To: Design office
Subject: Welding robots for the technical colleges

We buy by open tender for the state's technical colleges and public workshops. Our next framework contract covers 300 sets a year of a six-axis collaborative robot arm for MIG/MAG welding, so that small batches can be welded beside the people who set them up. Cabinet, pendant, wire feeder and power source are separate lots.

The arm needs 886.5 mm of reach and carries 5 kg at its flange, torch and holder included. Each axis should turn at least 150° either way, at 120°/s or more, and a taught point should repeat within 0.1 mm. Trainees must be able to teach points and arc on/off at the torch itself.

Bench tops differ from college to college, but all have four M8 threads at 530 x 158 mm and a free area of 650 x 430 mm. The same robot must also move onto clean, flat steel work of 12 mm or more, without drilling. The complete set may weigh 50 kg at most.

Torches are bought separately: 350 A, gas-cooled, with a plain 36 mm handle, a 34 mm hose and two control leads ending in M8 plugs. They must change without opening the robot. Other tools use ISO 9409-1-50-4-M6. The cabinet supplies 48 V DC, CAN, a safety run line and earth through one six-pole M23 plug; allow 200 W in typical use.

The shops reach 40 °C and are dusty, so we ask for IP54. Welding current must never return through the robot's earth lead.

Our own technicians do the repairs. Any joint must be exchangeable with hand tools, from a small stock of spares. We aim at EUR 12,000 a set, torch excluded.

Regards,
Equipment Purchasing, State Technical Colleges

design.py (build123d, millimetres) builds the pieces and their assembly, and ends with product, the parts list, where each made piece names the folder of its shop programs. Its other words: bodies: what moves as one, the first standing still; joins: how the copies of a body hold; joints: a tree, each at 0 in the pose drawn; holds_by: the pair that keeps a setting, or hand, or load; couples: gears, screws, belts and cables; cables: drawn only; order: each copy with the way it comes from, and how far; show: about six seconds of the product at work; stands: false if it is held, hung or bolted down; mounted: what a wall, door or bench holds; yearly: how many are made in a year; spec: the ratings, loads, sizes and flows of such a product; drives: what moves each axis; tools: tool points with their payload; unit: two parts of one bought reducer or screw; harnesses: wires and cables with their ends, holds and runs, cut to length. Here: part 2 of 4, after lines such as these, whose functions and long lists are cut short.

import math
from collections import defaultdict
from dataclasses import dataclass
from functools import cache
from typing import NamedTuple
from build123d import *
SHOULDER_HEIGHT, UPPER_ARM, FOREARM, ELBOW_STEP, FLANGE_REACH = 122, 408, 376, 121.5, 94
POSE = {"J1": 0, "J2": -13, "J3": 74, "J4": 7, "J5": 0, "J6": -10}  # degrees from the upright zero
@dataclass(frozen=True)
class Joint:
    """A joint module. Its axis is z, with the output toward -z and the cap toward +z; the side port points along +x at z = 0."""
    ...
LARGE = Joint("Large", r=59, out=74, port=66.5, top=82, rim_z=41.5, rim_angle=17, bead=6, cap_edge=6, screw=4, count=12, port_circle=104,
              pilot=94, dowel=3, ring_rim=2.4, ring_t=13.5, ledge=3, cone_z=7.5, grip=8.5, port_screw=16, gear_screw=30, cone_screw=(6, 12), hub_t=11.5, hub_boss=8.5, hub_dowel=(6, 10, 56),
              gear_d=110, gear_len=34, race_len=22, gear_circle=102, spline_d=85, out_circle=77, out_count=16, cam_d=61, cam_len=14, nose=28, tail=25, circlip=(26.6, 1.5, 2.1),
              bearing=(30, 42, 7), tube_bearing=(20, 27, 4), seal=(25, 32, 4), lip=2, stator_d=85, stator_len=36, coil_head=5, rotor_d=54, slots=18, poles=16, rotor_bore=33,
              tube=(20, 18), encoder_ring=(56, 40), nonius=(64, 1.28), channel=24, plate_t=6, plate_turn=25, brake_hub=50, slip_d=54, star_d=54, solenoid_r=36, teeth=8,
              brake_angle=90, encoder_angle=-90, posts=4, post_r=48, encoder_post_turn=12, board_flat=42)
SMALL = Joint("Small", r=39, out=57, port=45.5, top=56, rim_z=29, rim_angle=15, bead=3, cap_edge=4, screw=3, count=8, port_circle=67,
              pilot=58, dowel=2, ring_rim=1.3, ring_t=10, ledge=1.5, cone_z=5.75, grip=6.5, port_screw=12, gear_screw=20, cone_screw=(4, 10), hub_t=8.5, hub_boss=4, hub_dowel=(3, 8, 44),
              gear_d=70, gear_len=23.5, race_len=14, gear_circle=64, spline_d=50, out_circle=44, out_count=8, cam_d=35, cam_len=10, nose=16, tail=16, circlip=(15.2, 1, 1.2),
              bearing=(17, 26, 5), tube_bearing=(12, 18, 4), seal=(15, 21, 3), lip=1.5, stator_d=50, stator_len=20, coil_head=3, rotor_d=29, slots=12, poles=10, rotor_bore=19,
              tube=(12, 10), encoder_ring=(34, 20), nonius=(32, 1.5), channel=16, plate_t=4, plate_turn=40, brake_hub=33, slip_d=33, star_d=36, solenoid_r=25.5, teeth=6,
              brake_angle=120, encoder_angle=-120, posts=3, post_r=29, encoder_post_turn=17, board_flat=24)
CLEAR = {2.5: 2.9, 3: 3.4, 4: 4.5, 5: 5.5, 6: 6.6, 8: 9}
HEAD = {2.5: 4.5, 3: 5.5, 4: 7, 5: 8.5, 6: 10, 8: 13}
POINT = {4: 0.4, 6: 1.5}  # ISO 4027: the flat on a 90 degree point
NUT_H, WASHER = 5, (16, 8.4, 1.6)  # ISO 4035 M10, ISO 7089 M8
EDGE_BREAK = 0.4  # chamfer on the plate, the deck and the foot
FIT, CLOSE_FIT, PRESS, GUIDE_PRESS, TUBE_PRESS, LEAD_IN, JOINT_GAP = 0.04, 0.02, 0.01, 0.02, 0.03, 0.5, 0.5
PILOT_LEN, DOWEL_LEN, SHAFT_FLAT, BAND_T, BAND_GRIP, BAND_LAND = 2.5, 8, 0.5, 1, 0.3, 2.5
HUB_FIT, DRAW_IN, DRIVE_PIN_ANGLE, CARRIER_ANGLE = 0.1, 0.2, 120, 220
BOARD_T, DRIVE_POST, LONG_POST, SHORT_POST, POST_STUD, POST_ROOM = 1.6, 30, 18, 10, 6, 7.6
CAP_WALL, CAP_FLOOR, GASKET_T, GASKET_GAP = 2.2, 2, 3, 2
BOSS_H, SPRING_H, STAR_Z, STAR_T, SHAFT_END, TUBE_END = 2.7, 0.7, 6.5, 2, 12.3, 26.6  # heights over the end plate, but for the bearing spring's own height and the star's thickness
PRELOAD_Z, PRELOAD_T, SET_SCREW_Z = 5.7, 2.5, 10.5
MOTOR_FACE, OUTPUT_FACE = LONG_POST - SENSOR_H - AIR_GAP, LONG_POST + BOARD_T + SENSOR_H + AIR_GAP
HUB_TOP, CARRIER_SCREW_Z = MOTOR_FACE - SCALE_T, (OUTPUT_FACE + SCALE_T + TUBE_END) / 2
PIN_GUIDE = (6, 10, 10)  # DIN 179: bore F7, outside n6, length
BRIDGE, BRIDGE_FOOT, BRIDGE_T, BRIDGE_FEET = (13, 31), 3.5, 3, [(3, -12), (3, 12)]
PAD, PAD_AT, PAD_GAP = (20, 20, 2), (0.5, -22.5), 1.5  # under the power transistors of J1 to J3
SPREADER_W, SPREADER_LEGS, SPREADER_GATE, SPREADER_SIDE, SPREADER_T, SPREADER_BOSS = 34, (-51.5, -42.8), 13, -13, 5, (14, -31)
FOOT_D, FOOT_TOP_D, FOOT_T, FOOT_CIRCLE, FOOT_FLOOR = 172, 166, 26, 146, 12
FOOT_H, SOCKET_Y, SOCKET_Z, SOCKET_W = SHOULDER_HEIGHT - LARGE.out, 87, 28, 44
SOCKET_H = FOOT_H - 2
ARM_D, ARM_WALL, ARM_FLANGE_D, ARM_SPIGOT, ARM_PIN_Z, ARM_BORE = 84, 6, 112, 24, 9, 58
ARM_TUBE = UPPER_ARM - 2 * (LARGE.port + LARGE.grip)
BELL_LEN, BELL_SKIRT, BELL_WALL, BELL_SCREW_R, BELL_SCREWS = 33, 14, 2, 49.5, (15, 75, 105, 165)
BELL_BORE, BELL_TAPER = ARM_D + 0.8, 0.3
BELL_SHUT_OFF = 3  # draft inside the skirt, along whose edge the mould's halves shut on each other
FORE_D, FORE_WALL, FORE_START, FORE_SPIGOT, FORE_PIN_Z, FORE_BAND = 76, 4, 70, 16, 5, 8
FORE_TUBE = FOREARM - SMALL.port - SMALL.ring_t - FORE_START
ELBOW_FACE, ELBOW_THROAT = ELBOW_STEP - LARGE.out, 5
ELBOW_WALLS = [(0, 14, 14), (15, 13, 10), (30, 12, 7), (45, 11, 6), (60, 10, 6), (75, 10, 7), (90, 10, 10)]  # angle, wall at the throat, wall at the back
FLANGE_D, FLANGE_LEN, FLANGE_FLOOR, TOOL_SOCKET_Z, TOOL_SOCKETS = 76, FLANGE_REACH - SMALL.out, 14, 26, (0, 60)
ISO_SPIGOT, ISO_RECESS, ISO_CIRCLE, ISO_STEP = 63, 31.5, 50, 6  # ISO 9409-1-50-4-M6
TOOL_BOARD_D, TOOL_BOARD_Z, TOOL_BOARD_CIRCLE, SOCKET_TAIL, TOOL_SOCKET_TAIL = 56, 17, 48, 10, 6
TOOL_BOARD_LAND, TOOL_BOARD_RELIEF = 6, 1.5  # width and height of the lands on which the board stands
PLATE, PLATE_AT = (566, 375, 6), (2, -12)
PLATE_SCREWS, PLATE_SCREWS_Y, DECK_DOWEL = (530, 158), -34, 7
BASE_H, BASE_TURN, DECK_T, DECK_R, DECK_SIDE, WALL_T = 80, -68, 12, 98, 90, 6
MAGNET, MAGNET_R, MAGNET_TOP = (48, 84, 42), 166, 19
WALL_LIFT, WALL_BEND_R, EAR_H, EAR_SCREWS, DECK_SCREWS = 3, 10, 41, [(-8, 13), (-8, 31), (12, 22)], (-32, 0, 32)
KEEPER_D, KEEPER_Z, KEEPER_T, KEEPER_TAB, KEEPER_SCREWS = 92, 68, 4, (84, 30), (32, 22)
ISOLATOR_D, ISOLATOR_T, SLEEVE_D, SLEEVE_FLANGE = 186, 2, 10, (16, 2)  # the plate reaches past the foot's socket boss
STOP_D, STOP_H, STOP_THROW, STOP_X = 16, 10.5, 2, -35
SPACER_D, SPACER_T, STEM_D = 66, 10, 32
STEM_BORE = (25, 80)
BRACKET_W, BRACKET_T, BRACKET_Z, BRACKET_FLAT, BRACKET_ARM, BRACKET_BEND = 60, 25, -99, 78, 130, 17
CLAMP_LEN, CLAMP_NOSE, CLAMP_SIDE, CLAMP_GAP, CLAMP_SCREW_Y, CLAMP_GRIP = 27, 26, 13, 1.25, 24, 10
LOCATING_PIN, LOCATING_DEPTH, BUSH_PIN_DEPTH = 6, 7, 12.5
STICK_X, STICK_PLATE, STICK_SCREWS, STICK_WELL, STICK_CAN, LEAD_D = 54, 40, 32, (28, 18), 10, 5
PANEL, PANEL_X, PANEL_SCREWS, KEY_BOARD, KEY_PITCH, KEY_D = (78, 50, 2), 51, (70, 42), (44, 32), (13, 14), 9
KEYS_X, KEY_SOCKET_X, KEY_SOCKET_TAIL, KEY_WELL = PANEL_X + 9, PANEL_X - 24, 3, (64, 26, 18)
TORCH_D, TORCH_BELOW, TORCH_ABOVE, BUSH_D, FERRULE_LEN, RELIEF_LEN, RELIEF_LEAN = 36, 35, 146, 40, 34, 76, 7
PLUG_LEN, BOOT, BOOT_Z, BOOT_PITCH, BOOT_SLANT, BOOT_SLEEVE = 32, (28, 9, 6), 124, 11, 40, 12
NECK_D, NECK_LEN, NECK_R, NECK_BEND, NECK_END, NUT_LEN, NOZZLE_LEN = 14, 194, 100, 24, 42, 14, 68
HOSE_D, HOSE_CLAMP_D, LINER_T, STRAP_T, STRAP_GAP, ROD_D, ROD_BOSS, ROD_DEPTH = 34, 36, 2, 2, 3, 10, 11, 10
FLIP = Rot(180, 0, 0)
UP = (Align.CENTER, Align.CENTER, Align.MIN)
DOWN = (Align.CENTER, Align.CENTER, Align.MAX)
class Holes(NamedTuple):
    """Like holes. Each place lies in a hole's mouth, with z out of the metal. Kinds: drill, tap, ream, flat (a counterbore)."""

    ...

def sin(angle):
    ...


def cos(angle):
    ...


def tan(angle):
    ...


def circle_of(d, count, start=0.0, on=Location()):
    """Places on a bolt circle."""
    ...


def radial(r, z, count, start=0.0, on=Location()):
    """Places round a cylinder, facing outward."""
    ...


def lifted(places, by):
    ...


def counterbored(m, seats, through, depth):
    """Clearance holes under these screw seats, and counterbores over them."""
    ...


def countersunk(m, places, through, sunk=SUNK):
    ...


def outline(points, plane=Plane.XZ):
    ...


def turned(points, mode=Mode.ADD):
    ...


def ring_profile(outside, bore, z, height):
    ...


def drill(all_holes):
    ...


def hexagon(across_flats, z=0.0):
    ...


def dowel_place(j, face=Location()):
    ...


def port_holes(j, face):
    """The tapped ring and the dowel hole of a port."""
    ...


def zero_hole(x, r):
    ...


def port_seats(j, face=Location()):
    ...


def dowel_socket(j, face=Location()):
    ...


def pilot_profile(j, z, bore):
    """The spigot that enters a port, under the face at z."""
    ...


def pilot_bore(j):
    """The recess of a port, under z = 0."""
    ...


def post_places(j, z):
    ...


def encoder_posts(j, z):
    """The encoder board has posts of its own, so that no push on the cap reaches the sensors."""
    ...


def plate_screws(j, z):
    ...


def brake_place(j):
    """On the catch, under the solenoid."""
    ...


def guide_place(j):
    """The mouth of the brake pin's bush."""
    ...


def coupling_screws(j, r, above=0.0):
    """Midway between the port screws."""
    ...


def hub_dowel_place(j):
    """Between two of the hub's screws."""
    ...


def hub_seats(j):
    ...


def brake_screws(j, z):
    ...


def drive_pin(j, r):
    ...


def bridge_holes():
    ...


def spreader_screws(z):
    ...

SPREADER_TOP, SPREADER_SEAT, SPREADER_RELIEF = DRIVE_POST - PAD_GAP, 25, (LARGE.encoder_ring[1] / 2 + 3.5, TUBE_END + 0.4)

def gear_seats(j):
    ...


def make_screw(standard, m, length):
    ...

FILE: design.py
@cache
def make_dowel(d, length):
    with BuildPart() as part:
        turned([(0, 0), (d / 2, 0, 0.1 * d), (d / 2, length, 0.1 * d), (0, length)])
    return part.part


@cache
def make_lock_nut():
    with BuildPart() as part:
        extrude(hexagon(16), NUT_H)
        turned([(ROD_D / 2, 0), (9.3, 0, 1), (9.3, NUT_H, 1), (ROD_D / 2, NUT_H)], Mode.INTERSECT)
    return part.part


# ---- Foot
SOCKET_FACE = Pos(0, SOCKET_Y, SOCKET_Z) * Rot(-90, 0, 0)
EARTH_POINT, TIE_MOUNT, TIE_MOUNT_H = Pos(-24, -14, FOOT_FLOOR), Pos(0, 26, FOOT_FLOOR + 2), 6
FOOT_SEATS = circle_of(FOOT_CIRCLE, 4, 45, Pos(0, 0, FOOT_T - 11))
FOOT_DOWELS, FOOT_WELL = circle_of(FOOT_CIRCLE, 2), SLEEVE_FLANGE[0] + 0.5
FOOT_NOTCH, FOOT_NOTCH_W, FOOT_NOTCH_H = Rot(0, 0, -79) * Pos(FOOT_D / 2 - 2, 0, 0), 4, 10  # to line the foot up by
BONDING_SEATS = [radial(FOOT_TOP_D / 2 - 4, 17, 1, angle)[0] for angle in (-65, -57)]


def foot_skin(below=0, above=0, behind=0):
    """The foot as cast, with machining stock under it, on top and on the socket's boss."""
    with BuildPart() as part:
        turned([(0, -below), (FOOT_D / 2 + below * (FOOT_D - FOOT_TOP_D) / 2 / FOOT_T, -below), (FOOT_TOP_D / 2, FOOT_T), (LARGE.r + 0.5, FOOT_T),
                (LARGE.r, FOOT_H + above), (LARGE.pilot / 2 - 2, FOOT_H + above), (LARGE.pilot / 2 - 3.5, FOOT_FLOOR + 2), (0, FOOT_FLOOR + 2)])
        fillet(part.edges().filter_by(GeomType.CIRCLE).filter_by_position(Axis.Z, FOOT_FLOOR, FOOT_T + 1), 3)
        with BuildSketch(Plane.XY.offset(-below)):
            with Locations((0, SOCKET_Y + behind / 2 - 19)):
                RectangleRounded(SOCKET_W + 2 + below / 10, 42 + behind + below / 10, 6)
        extrude(amount=SOCKET_H + below, taper=1.5)
    return part.part


def foot_holes():
    return [*port_holes(LARGE, Pos(0, 0, FOOT_H)), Holes("flat", FOOT_WELL, 11, lifted(FOOT_SEATS, 11), sink=FOOT_WELL + 2 * EDGE_BREAK),
            Holes("drill", SLEEVE_D + 0.2, FOOT_T - 11, FOOT_SEATS), Holes("drill", 6.1, 8, [p * FLIP for p in FOOT_DOWELS]),
            Holes("flat", 25, 2, lifted([EARTH_POINT * Pos(0, 5, 0)], 2)), Holes("tap", 4, 7.2, [EARTH_POINT]), Holes("drill", 18.5, SOCKET_Y - 38, [SOCKET_FACE]), Holes("tap", 20, 13, [SOCKET_FACE], pitch=1.5),
            Holes("flat", 9, 6, lifted(BONDING_SEATS, 6)), Holes("tap", 4, 9.2, BONDING_SEATS)]


@cache
def make_foot():
    skin = foot_skin()
    with BuildPart() as part:
        add(skin)
        split(bisect_by=Plane(SOCKET_FACE), keep=Keep.BOTTOM)
        underside, *_, neck = part.faces().filter_by(Plane.XY).sort_by(Axis.Z)
        over_socket = part.faces().sort_by(Axis.Y)[-1].edges().sort_by(Axis.Z)[-1]
        chamfer([*underside.outer_wire().edges(), *neck.outer_wire().edges(), over_socket], EDGE_BREAK)
        add(Pos(0, 0, FOOT_H) * pilot_bore(LARGE), mode=Mode.SUBTRACT)
        with BuildSketch(), Locations(FOOT_NOTCH * Pos(3, 0, 0)):
            SlotCenterToCenter(6, FOOT_NOTCH_W)
        extrude(amount=FOOT_NOTCH_H, mode=Mode.SUBTRACT)
        drill(foot_holes())
    return part.part


def isolator_holes():
    top = Pos(0, 0, ISOLATOR_T)
    return [Holes("drill", CLEAR[8], ISOLATOR_T, circle_of(FOOT_CIRCLE, 4, 45, top)), Holes("drill", CLEAR[6], ISOLATOR_T, [top * p for p in FOOT_DOWELS])]


@cache
def make_isolating_plate():
    """With four sleeves and two ceramic dowels it parts the earthed arm from the work, so that no welding current returns by the earth lead"""
    with BuildPart() as part:
        Cylinder(ISOLATOR_D / 2, ISOLATOR_T, align=UP)
        drill(isolator_holes())
    return part.part


@cache
def make_insulating_sleeve():
    """The head of a foot screw bears on its flange: these four screws are tightened to 12 N m only"""
    with BuildPart() as part:
        turned(ring_profile(SLEEVE_FLANGE[0], WASHER[1], 0, SLEEVE_FLANGE[1]))
        turned(ring_profile(SLEEVE_D, WASHER[1], -14, 14))
    return part.part


@cache
def make_socket(thread, inside, across_flats, d, length):
    """A round panel socket with a threaded tail."""
    with BuildPart() as part:
        turned([(0, -inside), (thread / 2, -inside, 0.4), (thread / 2, 0), (d / 2, 0.5), (d / 2, length, 0.4), (d / 2 - 1.2, length), (d / 2 - 1.2, 0.6 * length), (0, 0.6 * length)])
        extrude(hexagon(across_flats), length / 4)
    return part.part


@cache
def make_tie_mount():
    with BuildPart() as part:
        Box(19, 19, 1.5, align=UP)
        Box(9, 8, TIE_MOUNT_H, align=UP)
        with Locations((0, 0, 1.5)):
            Box(9, 5, TIE_MOUNT_H - 3, align=UP, mode=Mode.SUBTRACT)
    return part.part


# ---- Upper arm
def arm_pins(r, z):
    return radial(r, z, 6)


def arm_flange_profile():
    j, spigot = LARGE, (ARM_D - 2 * ARM_WALL + 1 - 0.1) / 2
    return [*pilot_profile(j, 0, ARM_BORE), (ARM_FLANGE_D / 2, 0, 0.3), (ARM_FLANGE_D / 2, j.grip, 0.3), (spigot, j.grip), (spigot, j.grip + ARM_SPIGOT, 1), (ARM_BORE / 2, j.grip + ARM_SPIGOT, 1)]


def bell_screws(z):
    return [circle_of(2 * BELL_SCREW_R, 1, angle, Pos(0, 0, z))[0] for angle in BELL_SCREWS]


def arm_flange_holes():
    j = LARGE
    return [Holes("drill", CLEAR[j.screw], j.grip, port_seats(j)), dowel_socket(j),
            Holes("tap", 2.5, j.grip + 1, [Rot(0, 0, turn) * place for turn in (0, 180) for place in bell_screws(j.grip)]),
            Holes("tap", 4, 10, arm_pins(ARM_D / 2 - ARM_WALL + 0.5, j.grip + ARM_PIN_Z))]


@cache
def make_arm_flange():
    """Bonded and screwed into the tube, and bolted to a large port."""
    with BuildPart() as part:
        turned(arm_flange_profile())
        drill(arm_flange_holes())
    return part.part


def link_tube_profile(d, wall, length, spigot):
    """Drawn tube, bored true at both ends."""
    bore, seat = d / 2 - wall, d / 2 - wall + 0.5
    return [(seat, 0, LEAD_IN), (d / 2, 0, 0.3), (d / 2, length, 0.3), (seat, length, LEAD_IN), (seat, length - spigot - 1), (bore, length - spigot - 2),
            (bore, spigot + 2), (seat, spigot + 1)]


def arm_tube_holes():
    return [countersunk(4, [*arm_pins(ARM_D / 2, ARM_PIN_Z), *arm_pins(ARM_D / 2, ARM_TUBE - ARM_PIN_Z)], ARM_WALL + 1)]


@cache
def make_upper_arm_tube():
    with BuildPart() as part:
        turned(link_tube_profile(ARM_D, ARM_WALL, ARM_TUBE, ARM_SPIGOT))
        drill(arm_tube_holes())
    return part.part


def bell(inside=False):
    """The body that a pair of bell covers makes, or the room inside it."""
    inset, taper = (BELL_WALL, BELL_SKIRT * tan(BELL_SHUT_OFF)) if inside else (0, BELL_TAPER)
    r, neck = LARGE.r - inset, ARM_D / 2 + 3 - 1.4 * inset
    with BuildPart() as part:
        with BuildSketch(Plane.XZ):
            with BuildLine():
                Polyline((neck, BELL_LEN), (0, BELL_LEN), (0, 0), (r, 0), (r - taper, BELL_SKIRT))
                RadiusArc((neck, BELL_LEN), (r - taper, BELL_SKIRT), 36)
            make_face()
        revolve(axis=Axis.Z)
    return part.part


@cache
def make_bell_cover():
    """Half of the cover over a flange's screws."""
    outside, inside = bell(), bell(inside=True)
    with BuildPart() as room:
        add(inside)
        with Locations(*bell_screws(LARGE.grip)):
            Cone(4, 4.5, BELL_LEN, align=UP, mode=Mode.SUBTRACT)
    with BuildPart() as part:
        add(outside)
        add(room.part, mode=Mode.SUBTRACT)
        Cylinder(BELL_BORE / 2, 3 * BELL_LEN, mode=Mode.SUBTRACT)
        split(bisect_by=Plane.XZ.offset(-0.1), keep=Keep.BOTTOM)
        with Locations(*bell_screws(LARGE.grip + CAP_FLOOR)):
            Cone(2.5, 3, BELL_LEN, align=UP, mode=Mode.SUBTRACT)
            Cylinder(CLEAR[2.5] / 2, CAP_FLOOR, align=DOWN, mode=Mode.SUBTRACT)
    return part.part


# ---- Forearm
ELBOW_END = Pos(FORE_START, 0, 0) * Rot(0, 90, 0)
ELBOW_PAD, ELBOW_PAD_W = Pos(FORE_START - 1, -27, 0) * Rot(-90, 0, 90), 21  # flat for a cable tie's mount
FORE_SEAT = FORE_D - 2 * FORE_WALL + 1
FORE_SPIGOT_D, ADAPTER_SPIGOT_D = FORE_SEAT - 0.1, FORE_SEAT - FIT  # a bond line at the elbow, a slip fit at the wrist


def fore_pins(r, z, on=Location()):
    return radial(r, z, SMALL.count, 180 / SMALL.count, on)


def elbow_body(hollow=False, above=0, beyond=0):
    """The tapered bend from the large joint to the forearm, or the room inside it: round sections fanned about the throat."""
    x0, z0 = LARGE.r + ELBOW_THROAT, SMALL.r + ELBOW_THROAT
    sections = []
    for angle, *walls in ELBOW_WALLS:
        throat = Vector(x0 - ELBOW_THROAT * cos(angle), 0, z0 - ELBOW_THROAT * sin(angle))
        back = Vector(x0 - (x0 + LARGE.r) * cos(angle), 0, z0 - (z0 + SMALL.r) * sin(angle))
        across = (throat - back).normalized()
        if hollow:
            throat, back = throat - across * walls[0], back + across * walls[1]
        plane = Plane((throat + back) / 2, across, across.cross(Vector(0, 1, 0)))
        sections.append(Face(Wire.make_circle((throat - back).length / 2, plane)))
    with BuildPart() as part:
        sweep(sections, Edge.make_spline([section.center() for section in sections]), multisection=True)
        extrude(sections[0], ELBOW_FACE - z0 + above, dir=(0, 0, 1))
        extrude(sections[-1], FORE_START - x0 + beyond, dir=(1, 0, 0))
        if hollow:
            with BuildSketch(Plane(ELBOW_PAD * FLIP)):
                Rectangle(2 * ELBOW_PAD_W, ELBOW_PAD_W)
            extrude(amount=10, taper=-45, mode=Mode.SUBTRACT)
    return part.part


def elbow_holes():
    return [*port_holes(LARGE, Pos(0, 0, ELBOW_FACE)), Holes("tap", 3, 7, fore_pins(FORE_SPIGOT_D / 2, FORE_PIN_Z, ELBOW_END)), zero_hole(FORE_START, SMALL.r)]


@cache
def make_elbow():
    skin, room = elbow_body(), elbow_body(True, 1, FORE_SPIGOT + 1)
    spigot = outline([(0, 0), (FORE_SPIGOT_D / 2, 0), (FORE_SPIGOT_D / 2, FORE_SPIGOT, LEAD_IN), (0, FORE_SPIGOT)])
    with BuildPart() as part:
        add(skin)
        revolve(ELBOW_END * spigot, Axis.X)
        add(room, mode=Mode.SUBTRACT)
        add(Pos(0, 0, ELBOW_FACE) * pilot_bore(LARGE), mode=Mode.SUBTRACT)
        drill(elbow_holes())
    return part.part


def forearm_tube_holes():
    return [countersunk(3, [*fore_pins(FORE_D / 2, FORE_PIN_Z), *fore_pins(FORE_D / 2, FORE_TUBE - FORE_PIN_Z)], FORE_WALL + 1)]


@cache
def make_forearm_tube():
    with BuildPart() as part:
        turned(link_tube_profile(FORE_D, FORE_WALL, FORE_TUBE, FORE_SPIGOT))
        drill(forearm_tube_holes())
    return part.part


def adapter_profile():
    j, top = SMALL, SMALL.ring_t + FORE_SPIGOT
    return [*pilot_profile(j, 0, 52), (j.r, 0, 0.3), (j.r, j.ring_t, 0.3), (ADAPTER_SPIGOT_D / 2, j.ring_t), (ADAPTER_SPIGOT_D / 2, top, LEAD_IN), (26, top, 1)]


def adapter_holes():
    j = SMALL
    return [*counterbored(j.screw, port_seats(j), j.grip, j.ring_t + FORE_SPIGOT - j.grip), dowel_socket(j),
            Holes("tap", 3, 10, fore_pins(ADAPTER_SPIGOT_D / 2, j.ring_t + FORE_PIN_Z))]


@cache
def make_wrist_adapter():
    """Bolted to the port of J4; its spigot is screwed into the forearm tube without glue, so that the wrist comes off."""
    with BuildPart() as part:
        turned(adapter_profile())
        drill(adapter_holes())
    return part.part


# ---- Tool flange: z = 0 is its face, and the tool lies toward -z
TOOL_SOCKET_FACES = [radial(FLANGE_D / 2 - 1.5, TOOL_SOCKET_Z, 1, angle)[0] for angle in TOOL_SOCKETS]
ISO_DOWEL = Pos(-ISO_CIRCLE / 2, 0, 0)


def tool_board_screws(z):
    return circle_of(TOOL_BOARD_CIRCLE, 3, 30, Pos(0, 0, z))


def tool_flange_profile():
    ledge = TOOL_BOARD_CIRCLE / 2 - 3.5
    return [(0, ISO_STEP), (ISO_RECESS / 2, ISO_STEP), (ISO_RECESS / 2, 0, LEAD_IN), (ISO_SPIGOT / 2, 0, LEAD_IN), (ISO_SPIGOT / 2, ISO_STEP),
            (FLANGE_D / 2, ISO_STEP, 2), (FLANGE_D / 2, FLANGE_LEN, 0.3), (SMALL.pilot / 2, FLANGE_LEN, LEAD_IN), (SMALL.pilot / 2, TOOL_BOARD_Z),
            (ledge, TOOL_BOARD_Z), (ledge, FLANGE_FLOOR), (0, FLANGE_FLOOR)]


def tool_flange_holes():
    return [*port_holes(SMALL, Pos(0, 0, FLANGE_LEN)), Holes("tap", 6, 10, circle_of(ISO_CIRCLE, 4, 45, FLIP)), Holes("ream", 6, 7, [ISO_DOWEL * FLIP]),
            Holes("tap", 2.5, 5.2, tool_board_screws(TOOL_BOARD_Z)), Holes("flat", 14, 1.5, lifted(TOOL_SOCKET_FACES, 1.5)),
            Holes("tap", 8, 10, TOOL_SOCKET_FACES, pitch=1)]


def tool_flange_field():
    """What is milled out of the board's ledge: all but a land under each screw, so that no via or track lies on metal"""
    with BuildSketch() as sketch:
        Circle(TOOL_BOARD_D / 2 + 0.5)
        with Locations(*tool_board_screws(0)), Locations((TOOL_BOARD_LAND, 0)):
            SlotCenterToCenter(2 * TOOL_BOARD_LAND, TOOL_BOARD_LAND, mode=Mode.SUBTRACT)
        fillet(sketch.vertices().filter_by(lambda v: abs(v.Y) > 0.01 and math.hypot(v.X, v.Y) > TOOL_BOARD_D / 2), 3.4)
    return sketch.sketch


@cache
def make_tool_flange():
    field = Pos(0, 0, TOOL_BOARD_Z) * tool_flange_field()
    with BuildPart() as part:
        turned(tool_flange_profile())
        extrude(field, TOOL_BOARD_RELIEF, dir=(0, 0, -1), mode=Mode.SUBTRACT)
        drill(tool_flange_holes())
    return part.part


@cache
def make_tool_board():
    """Tool supply and I/O"""
    with BuildPart() as part:
        with BuildSketch():
            Circle(TOOL_BOARD_D / 2)
            with Locations(*tool_board_screws(0)):
                Circle(1.35, mode=Mode.SUBTRACT)
        extrude(amount=BOARD_T)
    return part.part


# ---- Teaching bracket: z = 0 is the middle of its thickness, on the axis of J6
BRACKET_KNEE = Pos(BRACKET_FLAT, 0, 0) * Rot(0, BRACKET_BEND, 0)
TORCH_SEAT = BRACKET_KNEE * Pos(BRACKET_ARM, 0, 0)
PANEL_FACE = BRACKET_KNEE * Pos(0, 0, BRACKET_T / 2)
STICK_FACE = Pos(STICK_X, 0, -BRACKET_T / 2) * FLIP
STEM_PIN, TORCH_PIN = Pos(STEM_D / 2, 0, 0) * Rot(0, -90, 0), TORCH_SEAT * Pos(-BUSH_D / 2, 0, 0) * Rot(0, 90, 0)  # they place the stem and the bush in the two clamps
SPACER_SEATS = circle_of(ISO_CIRCLE, 4, 45, Pos(0, 0, -4) * FLIP)
KEY_PLACES = [(x * KEY_PITCH[0], y * KEY_PITCH[1]) for x in (-1, 0, 1) for y in (-0.5, 0.5)]
KEY_MAT_T, KEY_MAT_GAP, KEY_WEB, KEY_ROOM = 3, 2.6, 0.5, 11.8


def spacer_profile():
    end, pilot = BRACKET_Z - BRACKET_T / 2, (ISO_RECESS - FIT) / 2
    return [(0, end), (STEM_D / 2, end, 1), (STEM_D / 2, -SPACER_T, 1.5), (SPACER_D / 2, -SPACER_T, 1), (SPACER_D / 2, 0, LEAD_IN), (pilot, 0),
            (pilot, ISO_STEP - 1, LEAD_IN), (0, ISO_STEP - 1)]


def spacer_holes():
    return [Holes("flat", HEAD[6] + 0.5, SPACER_T - 4, lifted(SPACER_SEATS, SPACER_T - 4)), Holes("drill", CLEAR[6], 5, circle_of(ISO_CIRCLE, 4, 45)),
            Holes("ream", 6 + CLOSE_FIT, 6, [ISO_DOWEL]), Holes("ream", LOCATING_PIN + CLOSE_FIT, LOCATING_DEPTH, radial(STEM_D / 2, BRACKET_Z, 1))]


@cache
def make_spacer():
    """Its stem is hollow down to the clamp."""
    with BuildPart() as part:
        turned(spacer_profile())
        drill([*spacer_holes(), Holes("flat", *STEM_BORE, [Pos(0, 0, ISO_STEP - 1)])])
    return part.part


def square_of(size, on):
    return [on * Pos(x * size[0] / 2, y * size[1] / 2, 0) for x in (-1, 1) for y in (-1, 1)]


def clamp_screws(x, on=Location()):
    return [on * Pos(x, y, 0) * Rot(0, 90, 0) for y in (-CLAMP_SCREW_Y, CLAMP_SCREW_Y)]


def bracket_side():
    """The cranked outline of the bracket, as x and z."""
    half, mitre = BRACKET_T / 2, BRACKET_T / 2 * tan(BRACKET_BEND / 2)
    low, high = [(TORCH_SEAT * Pos(-CLAMP_GAP, 0, z)).position for z in (-half, half)]
    return [(CLAMP_GAP, -half), (BRACKET_FLAT - mitre, -half), (low.X, low.Z), (high.X, high.Z), (BRACKET_FLAT + mitre, half), (CLAMP_GAP, half)]

def bracket_holes():
    return [Holes("tap", 5, 12, clamp_screws(-CLAMP_GAP, TORCH_SEAT) + clamp_screws(-CLAMP_GAP, Rot(0, 0, 180))),
            Holes("ream", LOCATING_PIN, LOCATING_DEPTH, [STEM_PIN]), Holes("ream", LOCATING_PIN, BUSH_PIN_DEPTH, [TORCH_PIN]),
            Holes("tap", 3, 7, square_of((STICK_SCREWS, STICK_SCREWS), STICK_FACE) + square_of(PANEL_SCREWS, PANEL_FACE * Pos(PANEL_X, 0, 0))),
            Holes("tap", 8, BRACKET_T - STICK_WELL[1] + 2, [Pos(STICK_X, 0, BRACKET_T / 2)], pitch=1)]


@cache
def make_bracket():
    with BuildPart() as part:
        extrude(outline(bracket_side()), BRACKET_W / 2, both=True)
        Cylinder(STEM_D / 2, 2 * BRACKET_T, mode=Mode.SUBTRACT)
        with Locations(TORCH_SEAT):
            Cylinder(BUSH_D / 2, 2 * BRACKET_T, mode=Mode.SUBTRACT)
        with Locations(STICK_FACE):
            Cylinder(STICK_WELL[0] / 2, STICK_WELL[1], align=DOWN, mode=Mode.SUBTRACT)
        with BuildSketch(Plane(PANEL_FACE * Pos(PANEL_X, 0, 0))):
            RectangleRounded(*KEY_WELL[:2], 6)
        extrude(amount=-KEY_WELL[2], mode=Mode.SUBTRACT)
        with BuildSketch(Plane(PANEL_FACE * Pos(KEYS_X, 0, 0))):  # ledge for the key board
            RectangleRounded(KEY_BOARD[0] + 0.4, KEY_BOARD[1] + 0.4, 5.5)
        extrude(amount=-KEY_MAT_GAP - BOARD_T, mode=Mode.SUBTRACT)
        drill(bracket_holes())
    return part.part


def clamp_outline(bore):
    half = [(CLAMP_GAP, BRACKET_W / 2), (CLAMP_SIDE, BRACKET_W / 2), (CLAMP_LEN, CLAMP_NOSE / 2)]
    with BuildSketch() as sketch:
        Polygon(*[(x, -y) for x, y in half], *half[::-1], align=None)
        Circle(bore / 2, mode=Mode.SUBTRACT)
    return sketch.sketch


def clamp_holes():
    return counterbored(5, clamp_screws(CLAMP_GRIP), CLAMP_GRIP, CLAMP_LEN - CLAMP_GRIP - 4)


@cache
def make_clamp_cap(bore):
    """Two screws across the gap draw it onto the spacer's stem or the torch's bush."""
    with BuildPart() as part:
        extrude(clamp_outline(bore), BRACKET_T / 2, both=True)
        drill(clamp_holes())
    return part.part


BUSH_SLIT, BUSH_HOLE = 5, Holes("drill", LOCATING_PIN + 0.2, 4, radial(BUSH_D / 2, 0, 1, 180))


def bush_profile():
    half = BRACKET_T / 2
    return [(TORCH_D / 2, -half, 0.3), (BUSH_D / 2, -half, 0.3), (BUSH_D / 2, half), (BUSH_D / 2 + 1, half + 1), (BUSH_D / 2 + 1, half + 2.5), (TORCH_D / 2, half + 2.5, LEAD_IN)]


@cache
def make_insulating_bush():
    """Slit bush that keeps the welding current off the arm. Its pin ends within its wall, and it closes by 1 mm on the plain handle; a torch of another size takes a bush with its own bore"""
    with BuildPart() as part:
        turned(bush_profile())
        with Locations((BUSH_D / 2, 0, 0)):
            Box(10, BUSH_SLIT, 2 * BRACKET_T, mode=Mode.SUBTRACT)
        drill([BUSH_HOLE])
    return part.part


def panel_holes():
    return [Holes("tap", 8, PANEL[2] + 2, [Pos(KEY_SOCKET_X, 0, PANEL[2])], pitch=0.75)]


@cache
def make_key_panel():
    with BuildPart() as part:
        with BuildSketch():
            with Locations((PANEL_X, 0)):
                RectangleRounded(*PANEL[:2], 4)
                with GridLocations(*PANEL_SCREWS, 2, 2):
                    Circle(CLEAR[3] / 2, mode=Mode.SUBTRACT)
            with Locations((KEYS_X, 0)), Locations(*KEY_PLACES):
                Circle(KEY_D / 2 + 0.3, mode=Mode.SUBTRACT)
        extrude(amount=PANEL[2])
        drill(panel_holes())
    return part.part


@cache
def make_key_board():
    with BuildPart() as part:
        with BuildSketch():
            RectangleRounded(*KEY_BOARD, 5.5)
        extrude(amount=BOARD_T)
    return part.part


@cache
def make_key_mat():
    """Six teach keys: free drive, point, line, curve, arc on, arc off. Each hangs on a thin web.
    Once the mat is squeezed it stands 0.2 over its 3 N switch and 0.4 under the panel's face, where a palm can't press it"""
    with BuildPart() as part:
        with BuildSketch():
            RectangleRounded(*KEY_BOARD, 5.5)
        extrude(amount=KEY_MAT_T)
        with Locations(*KEY_PLACES):
            Cone(KEY_D / 2 + 0.1, KEY_D / 2 - 0.1, KEY_MAT_GAP + PANEL[2], align=UP)
            Cone(KEY_ROOM / 2, KEY_ROOM / 2 - 0.1, KEY_MAT_T - KEY_WEB, align=UP, mode=Mode.SUBTRACT)
    return part.part


@cache
def make_joystick():
    """Plate, sensor can and rubber boot."""
    with BuildPart() as part:
        with BuildSketch():
            RectangleRounded(STICK_PLATE, STICK_PLATE, 4)
            with GridLocations(STICK_SCREWS, STICK_SCREWS, 2, 2):
                Circle(CLEAR[3] / 2, mode=Mode.SUBTRACT)
        extrude(amount=4)
        turned([(0, -STICK_CAN), (13, -STICK_CAN), (13, 2), (19, 2), (19, 14, 2), (14.5, 15), (16, 18), (16, 24, 2), (11, 25), (12.5, 28), (12.5, 33, 2), (7, 35), (6, 43), (0, 43)])
    return part.part


@cache
def make_joystick_knob():
    with BuildPart() as part:
        turned([(0, 43), (10, 43), (15.5, 50), (17, 80, 2), (11, 88), (8, 88), (8, 92, 1.5), (0, 92)])
        with Locations((0, 0, 54)), PolarLocations(17.5, 12):
            Cylinder(2, 30, align=UP, mode=Mode.SUBTRACT)
    return part.part


@cache
def make_lead_plug():
    """Moulded M8 plug with its coupling nut and bend sleeve; z = 0 is the seat of its socket."""
    with BuildPart() as part:
        turned([(0, 8), (4, 8), (4, 2.5), (5, 2.5, 0.5), (5, 10, 0.5), (4.2, 10), (4.5, 11), (4.5, 22), (3.2, PLUG_LEN), (0, PLUG_LEN)])
    return part.part


# ---- Machine torch, bought: z = 0 is the middle of its clamp
NECK_TIP = Pos(-NECK_R, 0, -NECK_LEN) * Rot(0, NECK_BEND, 0) * Pos(NECK_R, 0, -NECK_END) * FLIP
BODY_SCREWS = [radial(TORCH_D / 2 - 2, 19, 1, angle)[0] for angle in (45, 85)]
RELIEF_FOOT = Pos(0, 0, TORCH_ABOVE + FERRULE_LEN) * Rot(0, -RELIEF_LEAN, 0)
BOOT_SEAT = Pos(BOOT[2] - TORCH_D / 2, 0, BOOT_Z) * Rot(0, -90, 0)
LEAD_OUTLETS = [Pos(4 - TORCH_D / 2, 0, BOOT_Z + side * BOOT_PITCH / 2) * Rot(0, -90 - BOOT_SLANT, 0) for side in (-1, 1)]


@cache
def make_torch_body():
    """Conductor, liner and gas lie in the bore. The boot's seat is blind: the torch's own control leads run in the insulating wall and on under its cable's jacket."""
    with BuildPart() as part:
        turned([(2.5, -TORCH_BELOW), (TORCH_D / 2, -TORCH_BELOW, 3), (TORCH_D / 2, TORCH_ABOVE), (9, TORCH_ABOVE), (9, 20), (2.5, 20)])
        drill([Holes("flat", 8, 3, radial(TORCH_D / 2, 11 - TORCH_BELOW, 1, 60)), Holes("flat", 4.5, 2, lifted(BODY_SCREWS, 2))])
        with BuildSketch(Plane(BOOT_SEAT)):
            SlotOverall(*BOOT[:2])
        extrude(amount=TORCH_D, mode=Mode.SUBTRACT)
    return part.part


@cache
def make_lead_boot():
    """Moulded on the two control leads; it seals the handle and takes their pull."""
    with BuildPart() as part:
        with BuildSketch(Plane(BOOT_SEAT)):
            SlotOverall(*BOOT[:2])
        extrude(amount=BOOT[2] + 0.5)
        with Locations(*LEAD_OUTLETS), Locations((0, 0, 2)):
            Cone(3.8, 3.2, BOOT_SLEEVE - 2, align=UP)
    return part.part


@cache
def make_torch_screw(d, height, key):
    with BuildPart() as part:
        Cylinder(d / 2, height, align=UP)
        extrude(hexagon(key, height), -key / 2, mode=Mode.SUBTRACT)
    return part.part


@cache
def make_torch_ferrule():
    z = TORCH_ABOVE
    with BuildPart() as part:
        turned([(9, z), (20, z, 1), (20, z + 15, 0.6), (18.5, z + 15), (18.5, z + 16), (19.5, z + 16), (18.5, z + FERRULE_LEN + 3), (9, z + FERRULE_LEN + 3)])
        split(bisect_by=Plane(RELIEF_FOOT), keep=Keep.BOTTOM)
    return part.part


@cache
def make_relief_spring():
    with BuildPart() as part:
        with BuildLine():
            coil = Helix(9, RELIEF_LEN - 4, 16, center=(0, 0, 2))
        with BuildSketch(Plane(coil @ 0, z_dir=coil % 0)):
            Circle(2)
        sweep(is_frenet=True)
    return part.part


@cache
def make_ferrite_sleeve():
    """Snapped onto the joystick's lead against the arc's noise."""
    with BuildPart() as part:
        turned([(LEAD_D / 2, -13), (5.5, -13, 2), (5.5, 13, 2), (LEAD_D / 2, 13)])
    return part.part


@cache
def make_torch_neck():
    with BuildPart() as part:
        with BuildLine(Plane.XZ):
            straight = Line((0, -TORCH_BELOW), (0, -NECK_LEN))
            bend = JernArc(straight @ 1, straight % 1, NECK_R, -NECK_BEND)
            Line(bend @ 1, bend @ 1 + (bend % 1) * NECK_END)
        with BuildSketch(Plane.XY.offset(-TORCH_BELOW)):
            Circle(NECK_D / 2)
            Circle(2.5, mode=Mode.SUBTRACT)
        sweep()
    return part.part


@cache
def make_tip_holder():
    """Brass holder with gas diffuser and contact tip."""
    end = NUT_LEN + NOZZLE_LEN + 3
    with BuildPart() as part:
        turned([(2.5, 0), (9, 0, 1), (9, NUT_LEN), (7, NUT_LEN), (7, NUT_LEN + 20), (4.5, NUT_LEN + 24), (4.5, end - 26), (3, end - 26), (3, end, 1.5), (0.6, end), (0.6, end - 30), (2.5, end - 30)])
        drill([Holes("drill", 2, 3, radial(4.5, NUT_LEN + 30, 4))])
    return part.part


@cache
def make_nozzle():
    z, end = NUT_LEN, NUT_LEN + NOZZLE_LEN
    with BuildPart() as part:
        turned([(7, z), (9, z, 0.5), (9, z + 22), (8.4, z + 23), (9.3, z + 25), (9.3, end - 22), (6.8, end), (5.8, end), (7.8, end - 22), (7, z + 20)])
    return part.part


# ---- Hose supports: two-screw pipe clamps about z, with the rod's boss toward +y
def strap_screws(d, y):
    return [Pos(x * (d / 2 + STRAP_T + 8), y, 0) * Rot(90, 0, 0) for x in (-1, 1)]


def strap_gap(d):
    """The collars stand open on their liners; the clamps are drawn shut, and the hose slides through them as the wrist draws on it."""
    return STRAP_GAP if d == COLLAR_D else 0


def strap_threads(d):
    return [Holes("tap", 5, STRAP_T + 4, strap_screws(d, strap_gap(d))), Holes("tap", ROD_D, ROD_BOSS, [Pos(0, d / 2 + STRAP_T + ROD_BOSS, 0) * Rot(-90, 0, 0)])]


@cache
def make_strap(d, width, with_boss):
    with BuildPart() as part:
        with BuildSketch():
            Circle(d / 2 + STRAP_T)
        extrude(amount=width / 2, both=True)
        with Locations(*strap_screws(d, strap_gap(d))):
            Box(19, width, STRAP_T, align=DOWN)
            if with_boss:
                Cylinder(4.5, STRAP_T + 4, align=DOWN)
        split(bisect_by=Plane.XZ.offset(-strap_gap(d)), keep=Keep.BOTTOM)
        if with_boss:
            extrude(Rot(-90, 0, 0) * hexagon(13, d / 2 - 2), STRAP_T + ROD_BOSS + 2)
            drill([h._replace(kind="drill") for h in strap_threads(d)])
        else:
            drill([Holes("drill", CLEAR[5], STRAP_T, strap_screws(d, strap_gap(d)))])
        Cylinder(d / 2, 2 * width, mode=Mode.SUBTRACT)
    return part.part


STRAP_W, COLLAR_D = 14, FORE_D + 2 * LINER_T


@cache
def make_collar_liner():
    """Rubber profile whose lips wrap the strap's edges."""
    r, half, lip = FORE_D / 2, STRAP_W / 2, COLLAR_D / 2 + STRAP_T
    side = [(r, half + 3.5), (lip + 1.2, half + 3.5, 1), (lip + 1.2, 1.5), (lip, 1.5), (lip, half), (r + LINER_T, half)]
    with BuildPart() as part:
        turned([*side, *[(p[0], -p[1], *p[2:]) for p in side[::-1]]])
        split(bisect_by=Plane.XZ.offset(-STRAP_GAP - STRAP_T), keep=Keep.BOTTOM)
        with Locations((0, lip, 0)):
            Box(14, 2 * STRAP_T, STRAP_W, mode=Mode.SUBTRACT)
    return part.part


ROD_THREAD = 20


@cache
def make_rod(length):
    with BuildPart() as part:
        turned([(0, 0), (ROD_D / 2, 0, LEAD_IN), (ROD_D / 2, length, LEAD_IN), (0, length)])
    return part.part


# ---- Magnetic base: z = 0 is the top of the steel plate, and +x points to the front magnet
def plate_holes():
    """For the four screws that hold the plate on the bench."""
    return Holes("drill", CLEAR[8], PLATE[2], square_of(PLATE_SCREWS, Pos(PLATE_AT[0], PLATE_SCREWS_Y, PLATE[2])))


def stop_threads():
    y = (MAGNET[1] - STOP_D) / 2
    return Holes("tap", 6, PLATE[2] + 2.5, [magnet * Pos(STOP_X, side * y, PLATE[2]) for magnet in circle_of(2 * MAGNET_R, 3, BASE_TURN) for side in (-1, 1)])


STOP_PROFILE, STOP_HOLE = [(0, 0), (STOP_D / 2, 0, 0.3), (STOP_D / 2, STOP_H, 0.8), (0, STOP_H)], Holes("drill", CLEAR[6], STOP_H, [Pos(STOP_THROW, 0, STOP_H)])


@cache
def make_eccentric_stop():
    """Turned aside, a pair leaves 2 mm a side between the ears of a magnet. Once the base stands, each is turned against its ear and locked by its screw."""
    with BuildPart() as part:
        turned(STOP_PROFILE)
        drill([STOP_HOLE])
    return part.part


def plate_outline():
    with BuildSketch() as sketch, Locations(PLATE_AT):
        RectangleRounded(*PLATE[:2], 6)
    return sketch.sketch


@cache
def make_steel_plate():
    with BuildPart() as part:
        extrude(plate_outline(), PLATE[2])
        chamfer(part.edges().filter_by(Plane.XY), EDGE_BREAK)
        drill([plate_holes(), stop_threads()])
    return part.part


def make_bench_screw():
    """ISO 4762 M8x20."""
    return make_screw("ISO4762", 8, PLATE[2] + WASHER[2])


def deck_screws(r):
    return [Pos(r, y, BASE_H - DECK_T / 2) * Rot(0, 90, 0) for y in DECK_SCREWS]


def deck_holes():
    under_foot = Pos(0, 0, BASE_H) * Rot(0, 0, -BASE_TURN)
    return [Holes("tap", 8, DECK_T + 2.5, circle_of(FOOT_CIRCLE, 4, 45, under_foot)), Holes("ream", 6, DECK_DOWEL, [under_foot * p for p in FOOT_DOWELS]),
            Holes("tap", 5, 15.5, [Rot(0, 0, turn) * p for turn in (60, 180, 300) for p in deck_screws(DECK_R)])]


def deck_outline():
    with BuildSketch() as sketch:
        Polygon(*[(DECK_R * cos(a) - y * sin(a), DECK_R * sin(a) + y * cos(a)) for a in (60, 180, 300) for y in (-DECK_SIDE / 2, DECK_SIDE / 2)], align=None)
    return sketch.sketch


@cache
def make_base_deck():
    with BuildPart() as part:
        extrude(Pos(0, 0, BASE_H) * deck_outline(), -DECK_T)
        chamfer(part.edges().filter_by(Plane.XY), EDGE_BREAK)
        drill(deck_holes())
    return part.part


WALL_BEND = 30
WALL_CORNER = (DECK_R * cos(WALL_BEND) - MAGNET[1] / 2) / sin(WALL_BEND)  # where the wall's inside meets the plane of a magnet's end
EAR_LEN = MAGNET_R + MAGNET[0] / 2 - DECK_R * sin(WALL_BEND) - WALL_CORNER * cos(WALL_BEND)
WALL_SETBACK = (WALL_BEND_R + WALL_T) * tan(WALL_BEND / 2)
WALL_FLAT, EAR_FLAT, WALL_SHOULDER = WALL_CORNER - WALL_SETBACK, EAR_LEN - WALL_SETBACK, 60


def wall_middle():
    """The flat middle of a side wall, with its arched top and two windows."""
    with BuildSketch() as sketch:
        with BuildLine():
            Polyline((DECK_SIDE / 2, BASE_H), (0, BASE_H), (0, WALL_LIFT), (WALL_FLAT, WALL_LIFT), (WALL_FLAT, WALL_SHOULDER))
            RadiusArc((DECK_SIDE / 2, BASE_H), (WALL_FLAT, WALL_SHOULDER), 70)
        make_face()
        with BuildSketch(mode=Mode.SUBTRACT) as window:
            Polygon((11, 16), (69, 16), (66, 40), (46, 60), (11, 60), align=None)
            fillet(window.vertices(), 6)
        mirror(about=Plane.YZ)
    return sketch.sketch


def wall_ear():
    """The end of a side wall that lies on a magnet, from the bend outward."""
    with BuildSketch() as sketch:
        Polygon((0, WALL_LIFT), (EAR_FLAT, WALL_LIFT), (EAR_FLAT, EAR_H), (EAR_FLAT - MAGNET[0], EAR_H), (0, WALL_SHOULDER), align=None)
        with Locations(*[(EAR_FLAT - MAGNET[0] / 2 + x, z) for x, z in EAR_SCREWS]):
            Circle(3.5, mode=Mode.SUBTRACT)
    return sketch.sketch


def wall_holes():
    return [Holes("drill", CLEAR[5], WALL_T + 1, deck_screws(DECK_R + WALL_T))]


@cache
def make_base_wall():
    bend_axis = Axis((DECK_R + WALL_T + WALL_BEND_R, WALL_FLAT, 0), (0, 0, 1))
    inside = Plane.YZ.offset(DECK_R)
    ear = (inside * Pos(WALL_FLAT, 0) * wall_ear()).rotate(bend_axis, -WALL_BEND)
    with BuildPart() as part:
        with BuildSketch(Plane.XZ.offset(-WALL_FLAT)), Locations((DECK_R, WALL_LIFT)):
            Rectangle(WALL_T, WALL_SHOULDER - WALL_LIFT, align=Align.MIN)
        revolve(axis=bend_axis.reverse(), revolution_arc=WALL_BEND)
        extrude(ear, WALL_T, dir=(cos(WALL_BEND), -sin(WALL_BEND), 0))
        mirror(about=Plane.XZ)
        extrude(inside * wall_middle(), WALL_T, dir=(1, 0, 0))
        drill(wall_holes())
    return part.part


def ear_screws(y):
    return [Pos(x, side * y, z) * Rot(-90 * side, 0, 0) for side in (-1, 1) for x, z in EAR_SCREWS]


def keeper_screws(x):
    return [Pos(x, side * KEEPER_SCREWS[0], KEEPER_SCREWS[1]) * Rot(0, 90, 0) for side in (-1, 1)]


def magnet_threads():
    return [Holes("tap", 6, 12, ear_screws(MAGNET[1] / 2)), Holes("tap", 4, 7, keeper_screws(MAGNET[0] / 2))]


@cache
def make_magnet():
    """Pulls about 1.8 kN on the 6 mm plate; the three hold 450 N m against tipping.
    On bare work of 12 mm or more it pulls its 3 kN, and friction alone holds 224 to 299 N m about J1."""
    with BuildPart() as part:
        Box(*MAGNET, align=UP)
        chamfer(part.edges().filter_by(Axis.Z), 1)
        extrude(outline([(-15, 0), (15, 0), (10, 4), (-10, 4)], Plane.YZ), MAGNET[0], both=True, mode=Mode.SUBTRACT)  # gap between the pole shoes
        drill(magnet_threads())
    return part.part


@cache
def make_magnet_top():
    with BuildPart() as part:
        with BuildSketch():
            RectangleRounded(MAGNET[0], MAGNET[1] - 1, 3)
        extrude(amount=MAGNET_TOP)
        chamfer(part.edges().group_by(Axis.Z)[-1], 2)
        extrude(hexagon(12.1, MAGNET_TOP), -12, mode=Mode.SUBTRACT)  # socket of the switching spindle
    return part.part


@cache
def make_magnet_key():
    """The key that turns a magnet's core."""
    with BuildPart() as part:
        extrude(hexagon(12), -12)
        turned([(0, 0), (10, 0, 1), (10, 30), (12, 32), (12, 42, 2), (7, 47), (0, 47)])
        with Locations(Pos(0, -4, 36) * Rot(90, 0, 0)):
            Cylinder(6, 44)
    return part.part


@cache
def make_cable_keeper():
    """Nothing lies over the magnet's socket."""
    with BuildPart() as part:
        with BuildSketch():
            Circle(KEEPER_D / 2)
            with Locations((0, MAGNET[2] + 2 - KEEPER_Z - KEEPER_TAB[1] / 2)):
                RectangleRounded(*KEEPER_TAB, 2)
            with Locations(*[(p.position.Y, p.position.Z - KEEPER_Z) for p in keeper_screws(0)]):
                Circle(CLEAR[4] / 2, mode=Mode.SUBTRACT)
        extrude(amount=KEEPER_T)
    return part.part


@cache
def make_edge_trim():
    r = KEEPER_D / 2
    with BuildPart() as part:
        turned([(r - 1.5, -1.5), (r + 2, -1.5, 1), (r + 2, KEEPER_T + 1.5, 1), (r - 1.5, KEEPER_T + 1.5), (r - 1.5, KEEPER_T), (r, KEEPER_T), (r, 0), (r - 1.5, 0)])
        with Locations((0, MAGNET[2] + MAGNET_TOP - KEEPER_Z - r + 1, 0)):
            Box(MAGNET[1] + 1, KEEPER_D, 4, align=DOWN, mode=Mode.SUBTRACT)
        with Locations((0, MAGNET[2] + 2 - KEEPER_Z - r, 0)):  # its ends stand on the keeper's tab
            Box(2 * KEEPER_D, KEEPER_D, 4 * KEEPER_T, mode=Mode.SUBTRACT)
    return part.part


ON_PORT = Rot(0, 0, 180) * Rot(0, -90, 0)  # a module whose port faces the output before it
WRIST_STEP = Pos(0, 0, -SMALL.out - SMALL.port) * ON_PORT
BASE = Pos(0, 0, PLATE[2]) * Rot(0, 0, BASE_TURN)
FOOT = Pos(0, 0, PLATE[2] + BASE_H + ISOLATOR_T)
J1 = FOOT * Pos(0, 0, SHOULDER_HEIGHT) * Rot(0, 0, 180 + POSE["J1"])
J2 = J1 * LARGE.port_face * Pos(0, 0, LARGE.out) * Rot(0, 0, 180 - POSE["J2"])
J3 = J2 * Pos(UPPER_ARM, 0, 0) * Rot(0, 0, 180)
ELBOW = J3 * Pos(0, 0, -ELBOW_STEP) * Rot(0, 0, 180 - POSE["J3"])
J4 = ELBOW * Pos(FOREARM, 0, 0) * Rot(0, 180, 0)
J5 = J4 * Rot(0, 0, POSE["J4"]) * WRIST_STEP
J6 = J5 * Rot(0, 0, POSE["J5"] - 90) * WRIST_STEP
TOOL = J6 * Rot(0, 0, 180 + POSE["J6"]) * Pos(0, 0, -FLANGE_REACH)
BRACKET = TOOL * Pos(0, 0, BRACKET_Z)
TORCH = BRACKET * TORCH_SEAT


class Module(NamedTuple):
    name: str
    size: Joint
    frame: Location
    mount: Location  # the face that its coupling ring is bolted to
    housing: str  # bodies
    output: str
    sense: int  # +1 if the axis counts about the module's +z

    output_moves = property(lambda m: LINKS.index(m.output) > LINKS.index(m.housing))


LINKS = ["base", "shoulder", "upper arm", "forearm", "wrist 1", "wrist 2", "tool"]
MODULES = [Module("J1", LARGE, J1, FOOT * Pos(0, 0, FOOT_H), "shoulder", "base", 1),
           Module("J2", LARGE, J2, J1 * LARGE.port_face, "upper arm", "shoulder", -1),
           Module("J3", LARGE, J3, ELBOW * Pos(0, 0, ELBOW_FACE), "upper arm", "forearm", -1),
           Module("J4", SMALL, J4, J5 * SMALL.port_face, "forearm", "wrist 1", 1),
           Module("J5", SMALL, J5, J6 * SMALL.port_face, "wrist 1", "wrist 2", 1),
           Module("J6", SMALL, J6, TOOL * Pos(0, 0, FLANGE_LEN), "wrist 2", "tool", 1)]

# ---- Where each copy stands, which body carries it, and the step that puts it there
PLACES, SCREWS, BODIES, JOINS, PARTS = defaultdict(list), {}, defaultdict(list, {link: [] for link in LINKS}), [], defaultdict(dict)
SCREW_NAMES = {"ISO4762": "Cap screw", "ISO7380": "Button screw", "ISO10642": "Sunk screw", "ISO4026": "Set screw", "ISO4027": "Cone screw"}


def at(frame, x=0.0, y=0.0, z=0.0):
    return [round(v, 4) for v in (frame * Pos(x, y, z)).position]


def way(frame, x=0.0, y=0.0, z=0.0):
    return [round(v, 6) for v in ((frame * Pos(x, y, z)).position - frame.position).normalized()]


def copy(piece, place, body):
    PLACES[piece].append(place)
    BODIES[body].append(f"{piece}-{len(PLACES[piece])}")
    return BODIES[body][-1]


def put(copies, source=None, travel=30):
    copies = [copies] if isinstance(copies, str) else list(copies)
    return {"put": copies, "from": source, "travel": travel} if source else {"put": copies}


def group(name, steps, source, travel):
    return [{"group": name, "steps": steps}, put("@" + name, source, travel)]


def screw(standard, m, length, frame, seats, body):
    """Steps that drive a set of screws, one step for each direction."""
    piece, ways = f"{SCREW_NAMES[standard]} M{m}x{length}", defaultdict(list)
    SCREWS[piece] = (standard, m, length)
    for seat in seats:
        ways[tuple(way(frame * seat, z=1))].append(copy(piece, frame * seat, body))
    return [put(copies, list(source), length + 2) for source, copies in ways.items()]


def screw_beside_tube(m, length, frame, seats, body):
    """Screws that come in from the side, between the upper arm's two flanges."""
    return [{"put": screw("ISO4762", m, length, frame, [seat], body)[0]["put"], "path": [[40 * v for v in way(frame, z=1)], [60 * v for v in way(frame * seat, 1)]]} for seat in seats]


def join(a, b, how):
    JOINS.append([a, b, how])


def pressed(piece, places, host, body):
    """Pins that are pressed into reamed holes of the host."""
    pins = [copy(piece, place, body) for place in places]
    for pin in pins:
        join(pin, host, "press")
    return pins


def blanked(hole, frame, host, body, piece="Blanking plug"):
    return put(pressed(piece, [frame * hole.places[0]], host, body), way(frame, z=1))


def stretch_on(copy_name):
    return {"put": [copy_name], "in_place": "opened"}

def module_steps(m):
    """A joint module, built and run in on the bench."""
    j, f, rotor, p = m.size, m.frame, m.name + " rotor", PARTS[m.name]
    rear, front, out = way(f, z=1), way(f, z=-1), m.mount * Pos(0, 0, j.out)
    plate, bridge = f * Pos(0, 0, j.z_plate), f * brake_place(j)
    solenoid, carrier = bridge * Pos(0, 0, BRIDGE_FOOT + BRIDGE_T), plate * Rot(0, 0, CARRIER_ANGLE)
    steady = plate * Pos(0, 0, MOTOR_FACE - j.tube_bearing[2])
    for piece, place, body in [("housing", f, m.housing), ("stator", f, m.housing), ("rotor shaft", f, rotor), ("rotor", f, rotor), ("end plate", f, m.housing),
                               ("wave spring", f * Pos(0, 0, j.z_bearing - SPRING_H), m.housing),
                               ("flexspline", f, m.housing), ("circular spline", out, m.output), ("wave generator", f, rotor),
                               ("output hub", out, m.output), ("cable tube", out, m.output), ("shaft seal", out * Pos(0, 0, j.z_seal), m.output),
                               ("circlip", f * Pos(0, 0, j.z_cam - j.circlip[1]), rotor), ("encoder carrier", carrier, m.output),
                               ("tube bearing inner", steady, m.output), ("tube bearing outer", steady, rotor),
                               ("brake hub", plate, rotor), ("brake star", plate * Pos(0, 0, STAR_Z), rotor), ("slip spring", plate * Pos(0, 0, PRELOAD_Z), rotor),
                               ("preload ring", plate * Pos(0, 0, PRELOAD_Z - PRELOAD_T), rotor),
                               ("motor encoder ring", plate * Pos(0, 0, HUB_TOP), rotor), ("output encoder ring", plate * Pos(0, 0, OUTPUT_FACE), m.output),
                               ("encoder board", f * Pos(0, 0, j.z_encoder), m.housing), ("drive board", f * Pos(0, 0, j.z_drive), m.housing)]:
        p[piece] = copy("Soft slip spring" if m.name == "J1" and piece == "slip spring" else f"{j.name} {piece}", place, body)
    p["bridge"], p["solenoid"] = copy("Solenoid bridge", bridge, m.housing), copy("Brake solenoid", solenoid, m.housing)
    p["plunger"], p["pin"] = copy("Solenoid plunger", solenoid, m.name + " brake pin"), copy("Brake pin", f * guide_place(j), m.name + " brake pin")
    guide = pressed("Pin guide", [f * guide_place(j) * Pos(0, 0, -PIN_GUIDE[2])], p["end plate"], m.housing)
    driver = pressed(f"Dowel {j.dowel}x{DOWEL_LEN}", [plate * drive_pin(j, j.shaft_bore / 2 + 0.2)[0]], p["brake hub"], rotor)
    dowel = pressed("Dowel {}x{}".format(*j.hub_dowel), lifted([out * hub_dowel_place(j)], -j.hub_dowel[1] / 2), p["output hub"], m.output)
    bearings = [(copy(f"{j.name} bearing inner", f * Pos(0, 0, z), rotor), copy(f"{j.name} bearing outer", f * Pos(0, 0, z), m.housing)) for z in (j.z_bearing, j.z_rear_bearing)]
    posts = [[copy(f"Post M3x{length}", f * place, m.housing) for place in places]
             for length, places in ((LONG_POST, encoder_posts(j, j.z_plate)), (DRIVE_POST, post_places(j, j.z_plate)), (j.top_post, post_places(j, j.z_drive + BOARD_T)))]
    cooling, board_screw = [], []
    if j is LARGE:
        spreader, pad = copy("Heat spreader", plate, m.housing), copy("Gap pad", plate * Pos(*PAD_AT, SPREADER_TOP), m.housing)
        join(pad, spreader, "glue")  # self-adhesive
        cooling = [put(spreader, rear, 40), *screw("ISO4762", 3, 30, plate, spreader_screws(SPREADER_SEAT), m.housing), put(pad, rear)]
        board_screw = screw("ISO4762", 2.5, 8, f, [Pos(*SPREADER_BOSS, j.z_drive + BOARD_T)], m.housing)
    for a, b in (("stator", "housing"), ("rotor", "rotor shaft"), ("motor encoder ring", "brake hub"), ("output encoder ring", "encoder carrier")):
        join(p[a], p[b], "glue")  # retaining compound
    join(p["pin"], p["plunger"], "glue")  # high-strength thread lock keeps the head's height as set
    for a, b in (("wave generator", "rotor shaft"), ("cable tube", "output hub"), ("shaft seal", "output hub"), ("tube bearing outer", "brake hub")):
        join(p[a], p[b], "press")
    for inner, _ in bearings:
        join(inner, p["rotor shaft"], "press")
    join(bearings[1][1], p["end plate"], "glue")  # the rear bearing locates the shaft; the front one floats on its spring
    long = j.top + j.out
    return [put(p["housing"]), blanked(zero_hole(j.port, j.r), f, p["housing"], m.housing, "Red plug" if m.name == "J1" else "Blanking plug"), put(p["stator"], rear, long), put(p["wave spring"], rear, long),
            *group(m.name + " motor shaft", [put(p["rotor shaft"]), put(p["rotor"], rear, long), put(bearings[0], front, long), put(bearings[1], rear, long)], rear, long),
            *group(m.name + " end plate", [put(p["end plate"]), put(guide, rear)], rear, long),
            *screw("ISO4762", 3, 12, f, plate_screws(j, j.z_plate), m.housing),
            put([p["flexspline"], p["circular spline"], p["wave generator"]], front, long),
            *screw("ISO4762", j.screw, j.gear_screw, f, gear_seats(j), m.housing),
            put(p["circlip"], front),
            *group(m.name + " output", [put(p["output hub"]), put(dowel, front), put(p["shaft seal"], rear), put(p["cable tube"], rear)], front, long),
            *screw("ISO4762", j.screw, j.port_screw, out, hub_seats(j), m.output),
            *group(m.name + " brake", [put(p["brake hub"]), put(driver, way(f * drive_pin(j, 1)[0], z=1)), put(p["brake star"], front), put(p["slip spring"], front),
                                       put(p["preload ring"], front), *screw("ISO10642", 2.5, 6, plate, brake_screws(j, PRELOAD_Z - PRELOAD_T), rotor),
                                       put([p["tube bearing outer"], p["tube bearing inner"]], rear), put(p["motor encoder ring"], rear)], rear, long),
            *screw("ISO4026", 3, 6, plate, radial(j.tail / 2 - SHAFT_FLAT + 6, SET_SCREW_Z, 1), rotor),  # reached through the port
            *group(m.name + " solenoid", [put(p["bridge"]), put([p["solenoid"], p["plunger"]], rear), put(p["pin"], front)], rear, long),
            *screw("ISO4762", 2.5, 12, bridge, bridge_holes()[0].places, m.housing),
            put(posts[0], rear), put(p["encoder board"], rear, long), *screw("ISO7380", 3, 8, f, encoder_posts(j, j.z_encoder + BOARD_T), m.housing),
            *group(m.name + " output encoder", [put(p["encoder carrier"]), put(p["output encoder ring"], front)], rear, long),
            *screw("ISO4026", 3, 6, carrier, radial(j.tube[0] / 2 + 6, CARRIER_SCREW_Z, 1), m.output),
            *cooling, put(posts[1], rear, 40), put(p["drive board"], rear, long), put(posts[2], rear), *board_screw]


def bolt_to_port(j, host, piece, face, body):
    """A dowel, then a ring or flange, then its screws."""
    dowel = copy(f"Dowel {j.dowel}x{DOWEL_LEN}", dowel_place(j, face)[0] * Pos(0, 0, 3 - DOWEL_LEN), body)
    join(dowel, host, "press")  # m6 in H7, and shut in between two blind holes
    ring = (j.screw, j.port_screw, face, port_seats(j), body)
    return [put(dowel, way(face, z=1)), put(piece, way(face, z=1)), *(screw_beside_tube(*ring) if body == "upper arm" else screw("ISO4762", *ring))]


def coupling_steps(m, host):
    PARTS[m.name]["ring"] = copy(f"{m.size.name} coupling ring", m.mount * Pos(0, 0, m.size.out), m.output)
    return bolt_to_port(m.size, host, PARTS[m.name]["ring"], m.mount, m.output)


def close_coupling(m):
    """The radial screws between ring and hub, and the band over them."""
    j, (d, length) = m.size, m.size.cone_screw
    tip_r = (j.pilot - d + POINT[d]) / 2 + DRAW_IN
    steps = screw("ISO4027", d, length, m.mount * Pos(0, 0, j.out), coupling_screws(j, tip_r + length), m.output)
    PARTS[m.name]["band"] = copy(f"{j.name} band", m.mount * Pos(0, 0, j.ring_rim), m.output)
    return [*steps, stretch_on(PARTS[m.name]["band"])]


def cap_steps(m):
    j, rear = m.size, way(m.frame, z=1)
    gasket, cap = copy(f"{j.name} gasket", m.frame * j.rim, m.housing), copy(f"{j.name} cap", m.frame, m.housing)
    join(gasket, PARTS[m.name]["housing"], "glue")  # self-adhesive
    screws = [copy("Sealing screw", m.frame * seat, m.housing) for seat in post_places(j, j.z_boss + CAP_FLOOR)]
    PARTS[m.name]["grommet"] = copy("Cable grommet", m.frame * Pos(0, 0, j.z_drive), m.housing)
    PARTS[m.name]["edge grommet"] = copy("Edge grommet", m.frame * Pos(j.bus_x, 0, j.z_encoder), m.housing)
    return [stretch_on(PARTS[m.name]["grommet"]), stretch_on(PARTS[m.name]["edge grommet"]), put(gasket, rear, j.top), put(cap, rear, j.top), put(screws, rear)]
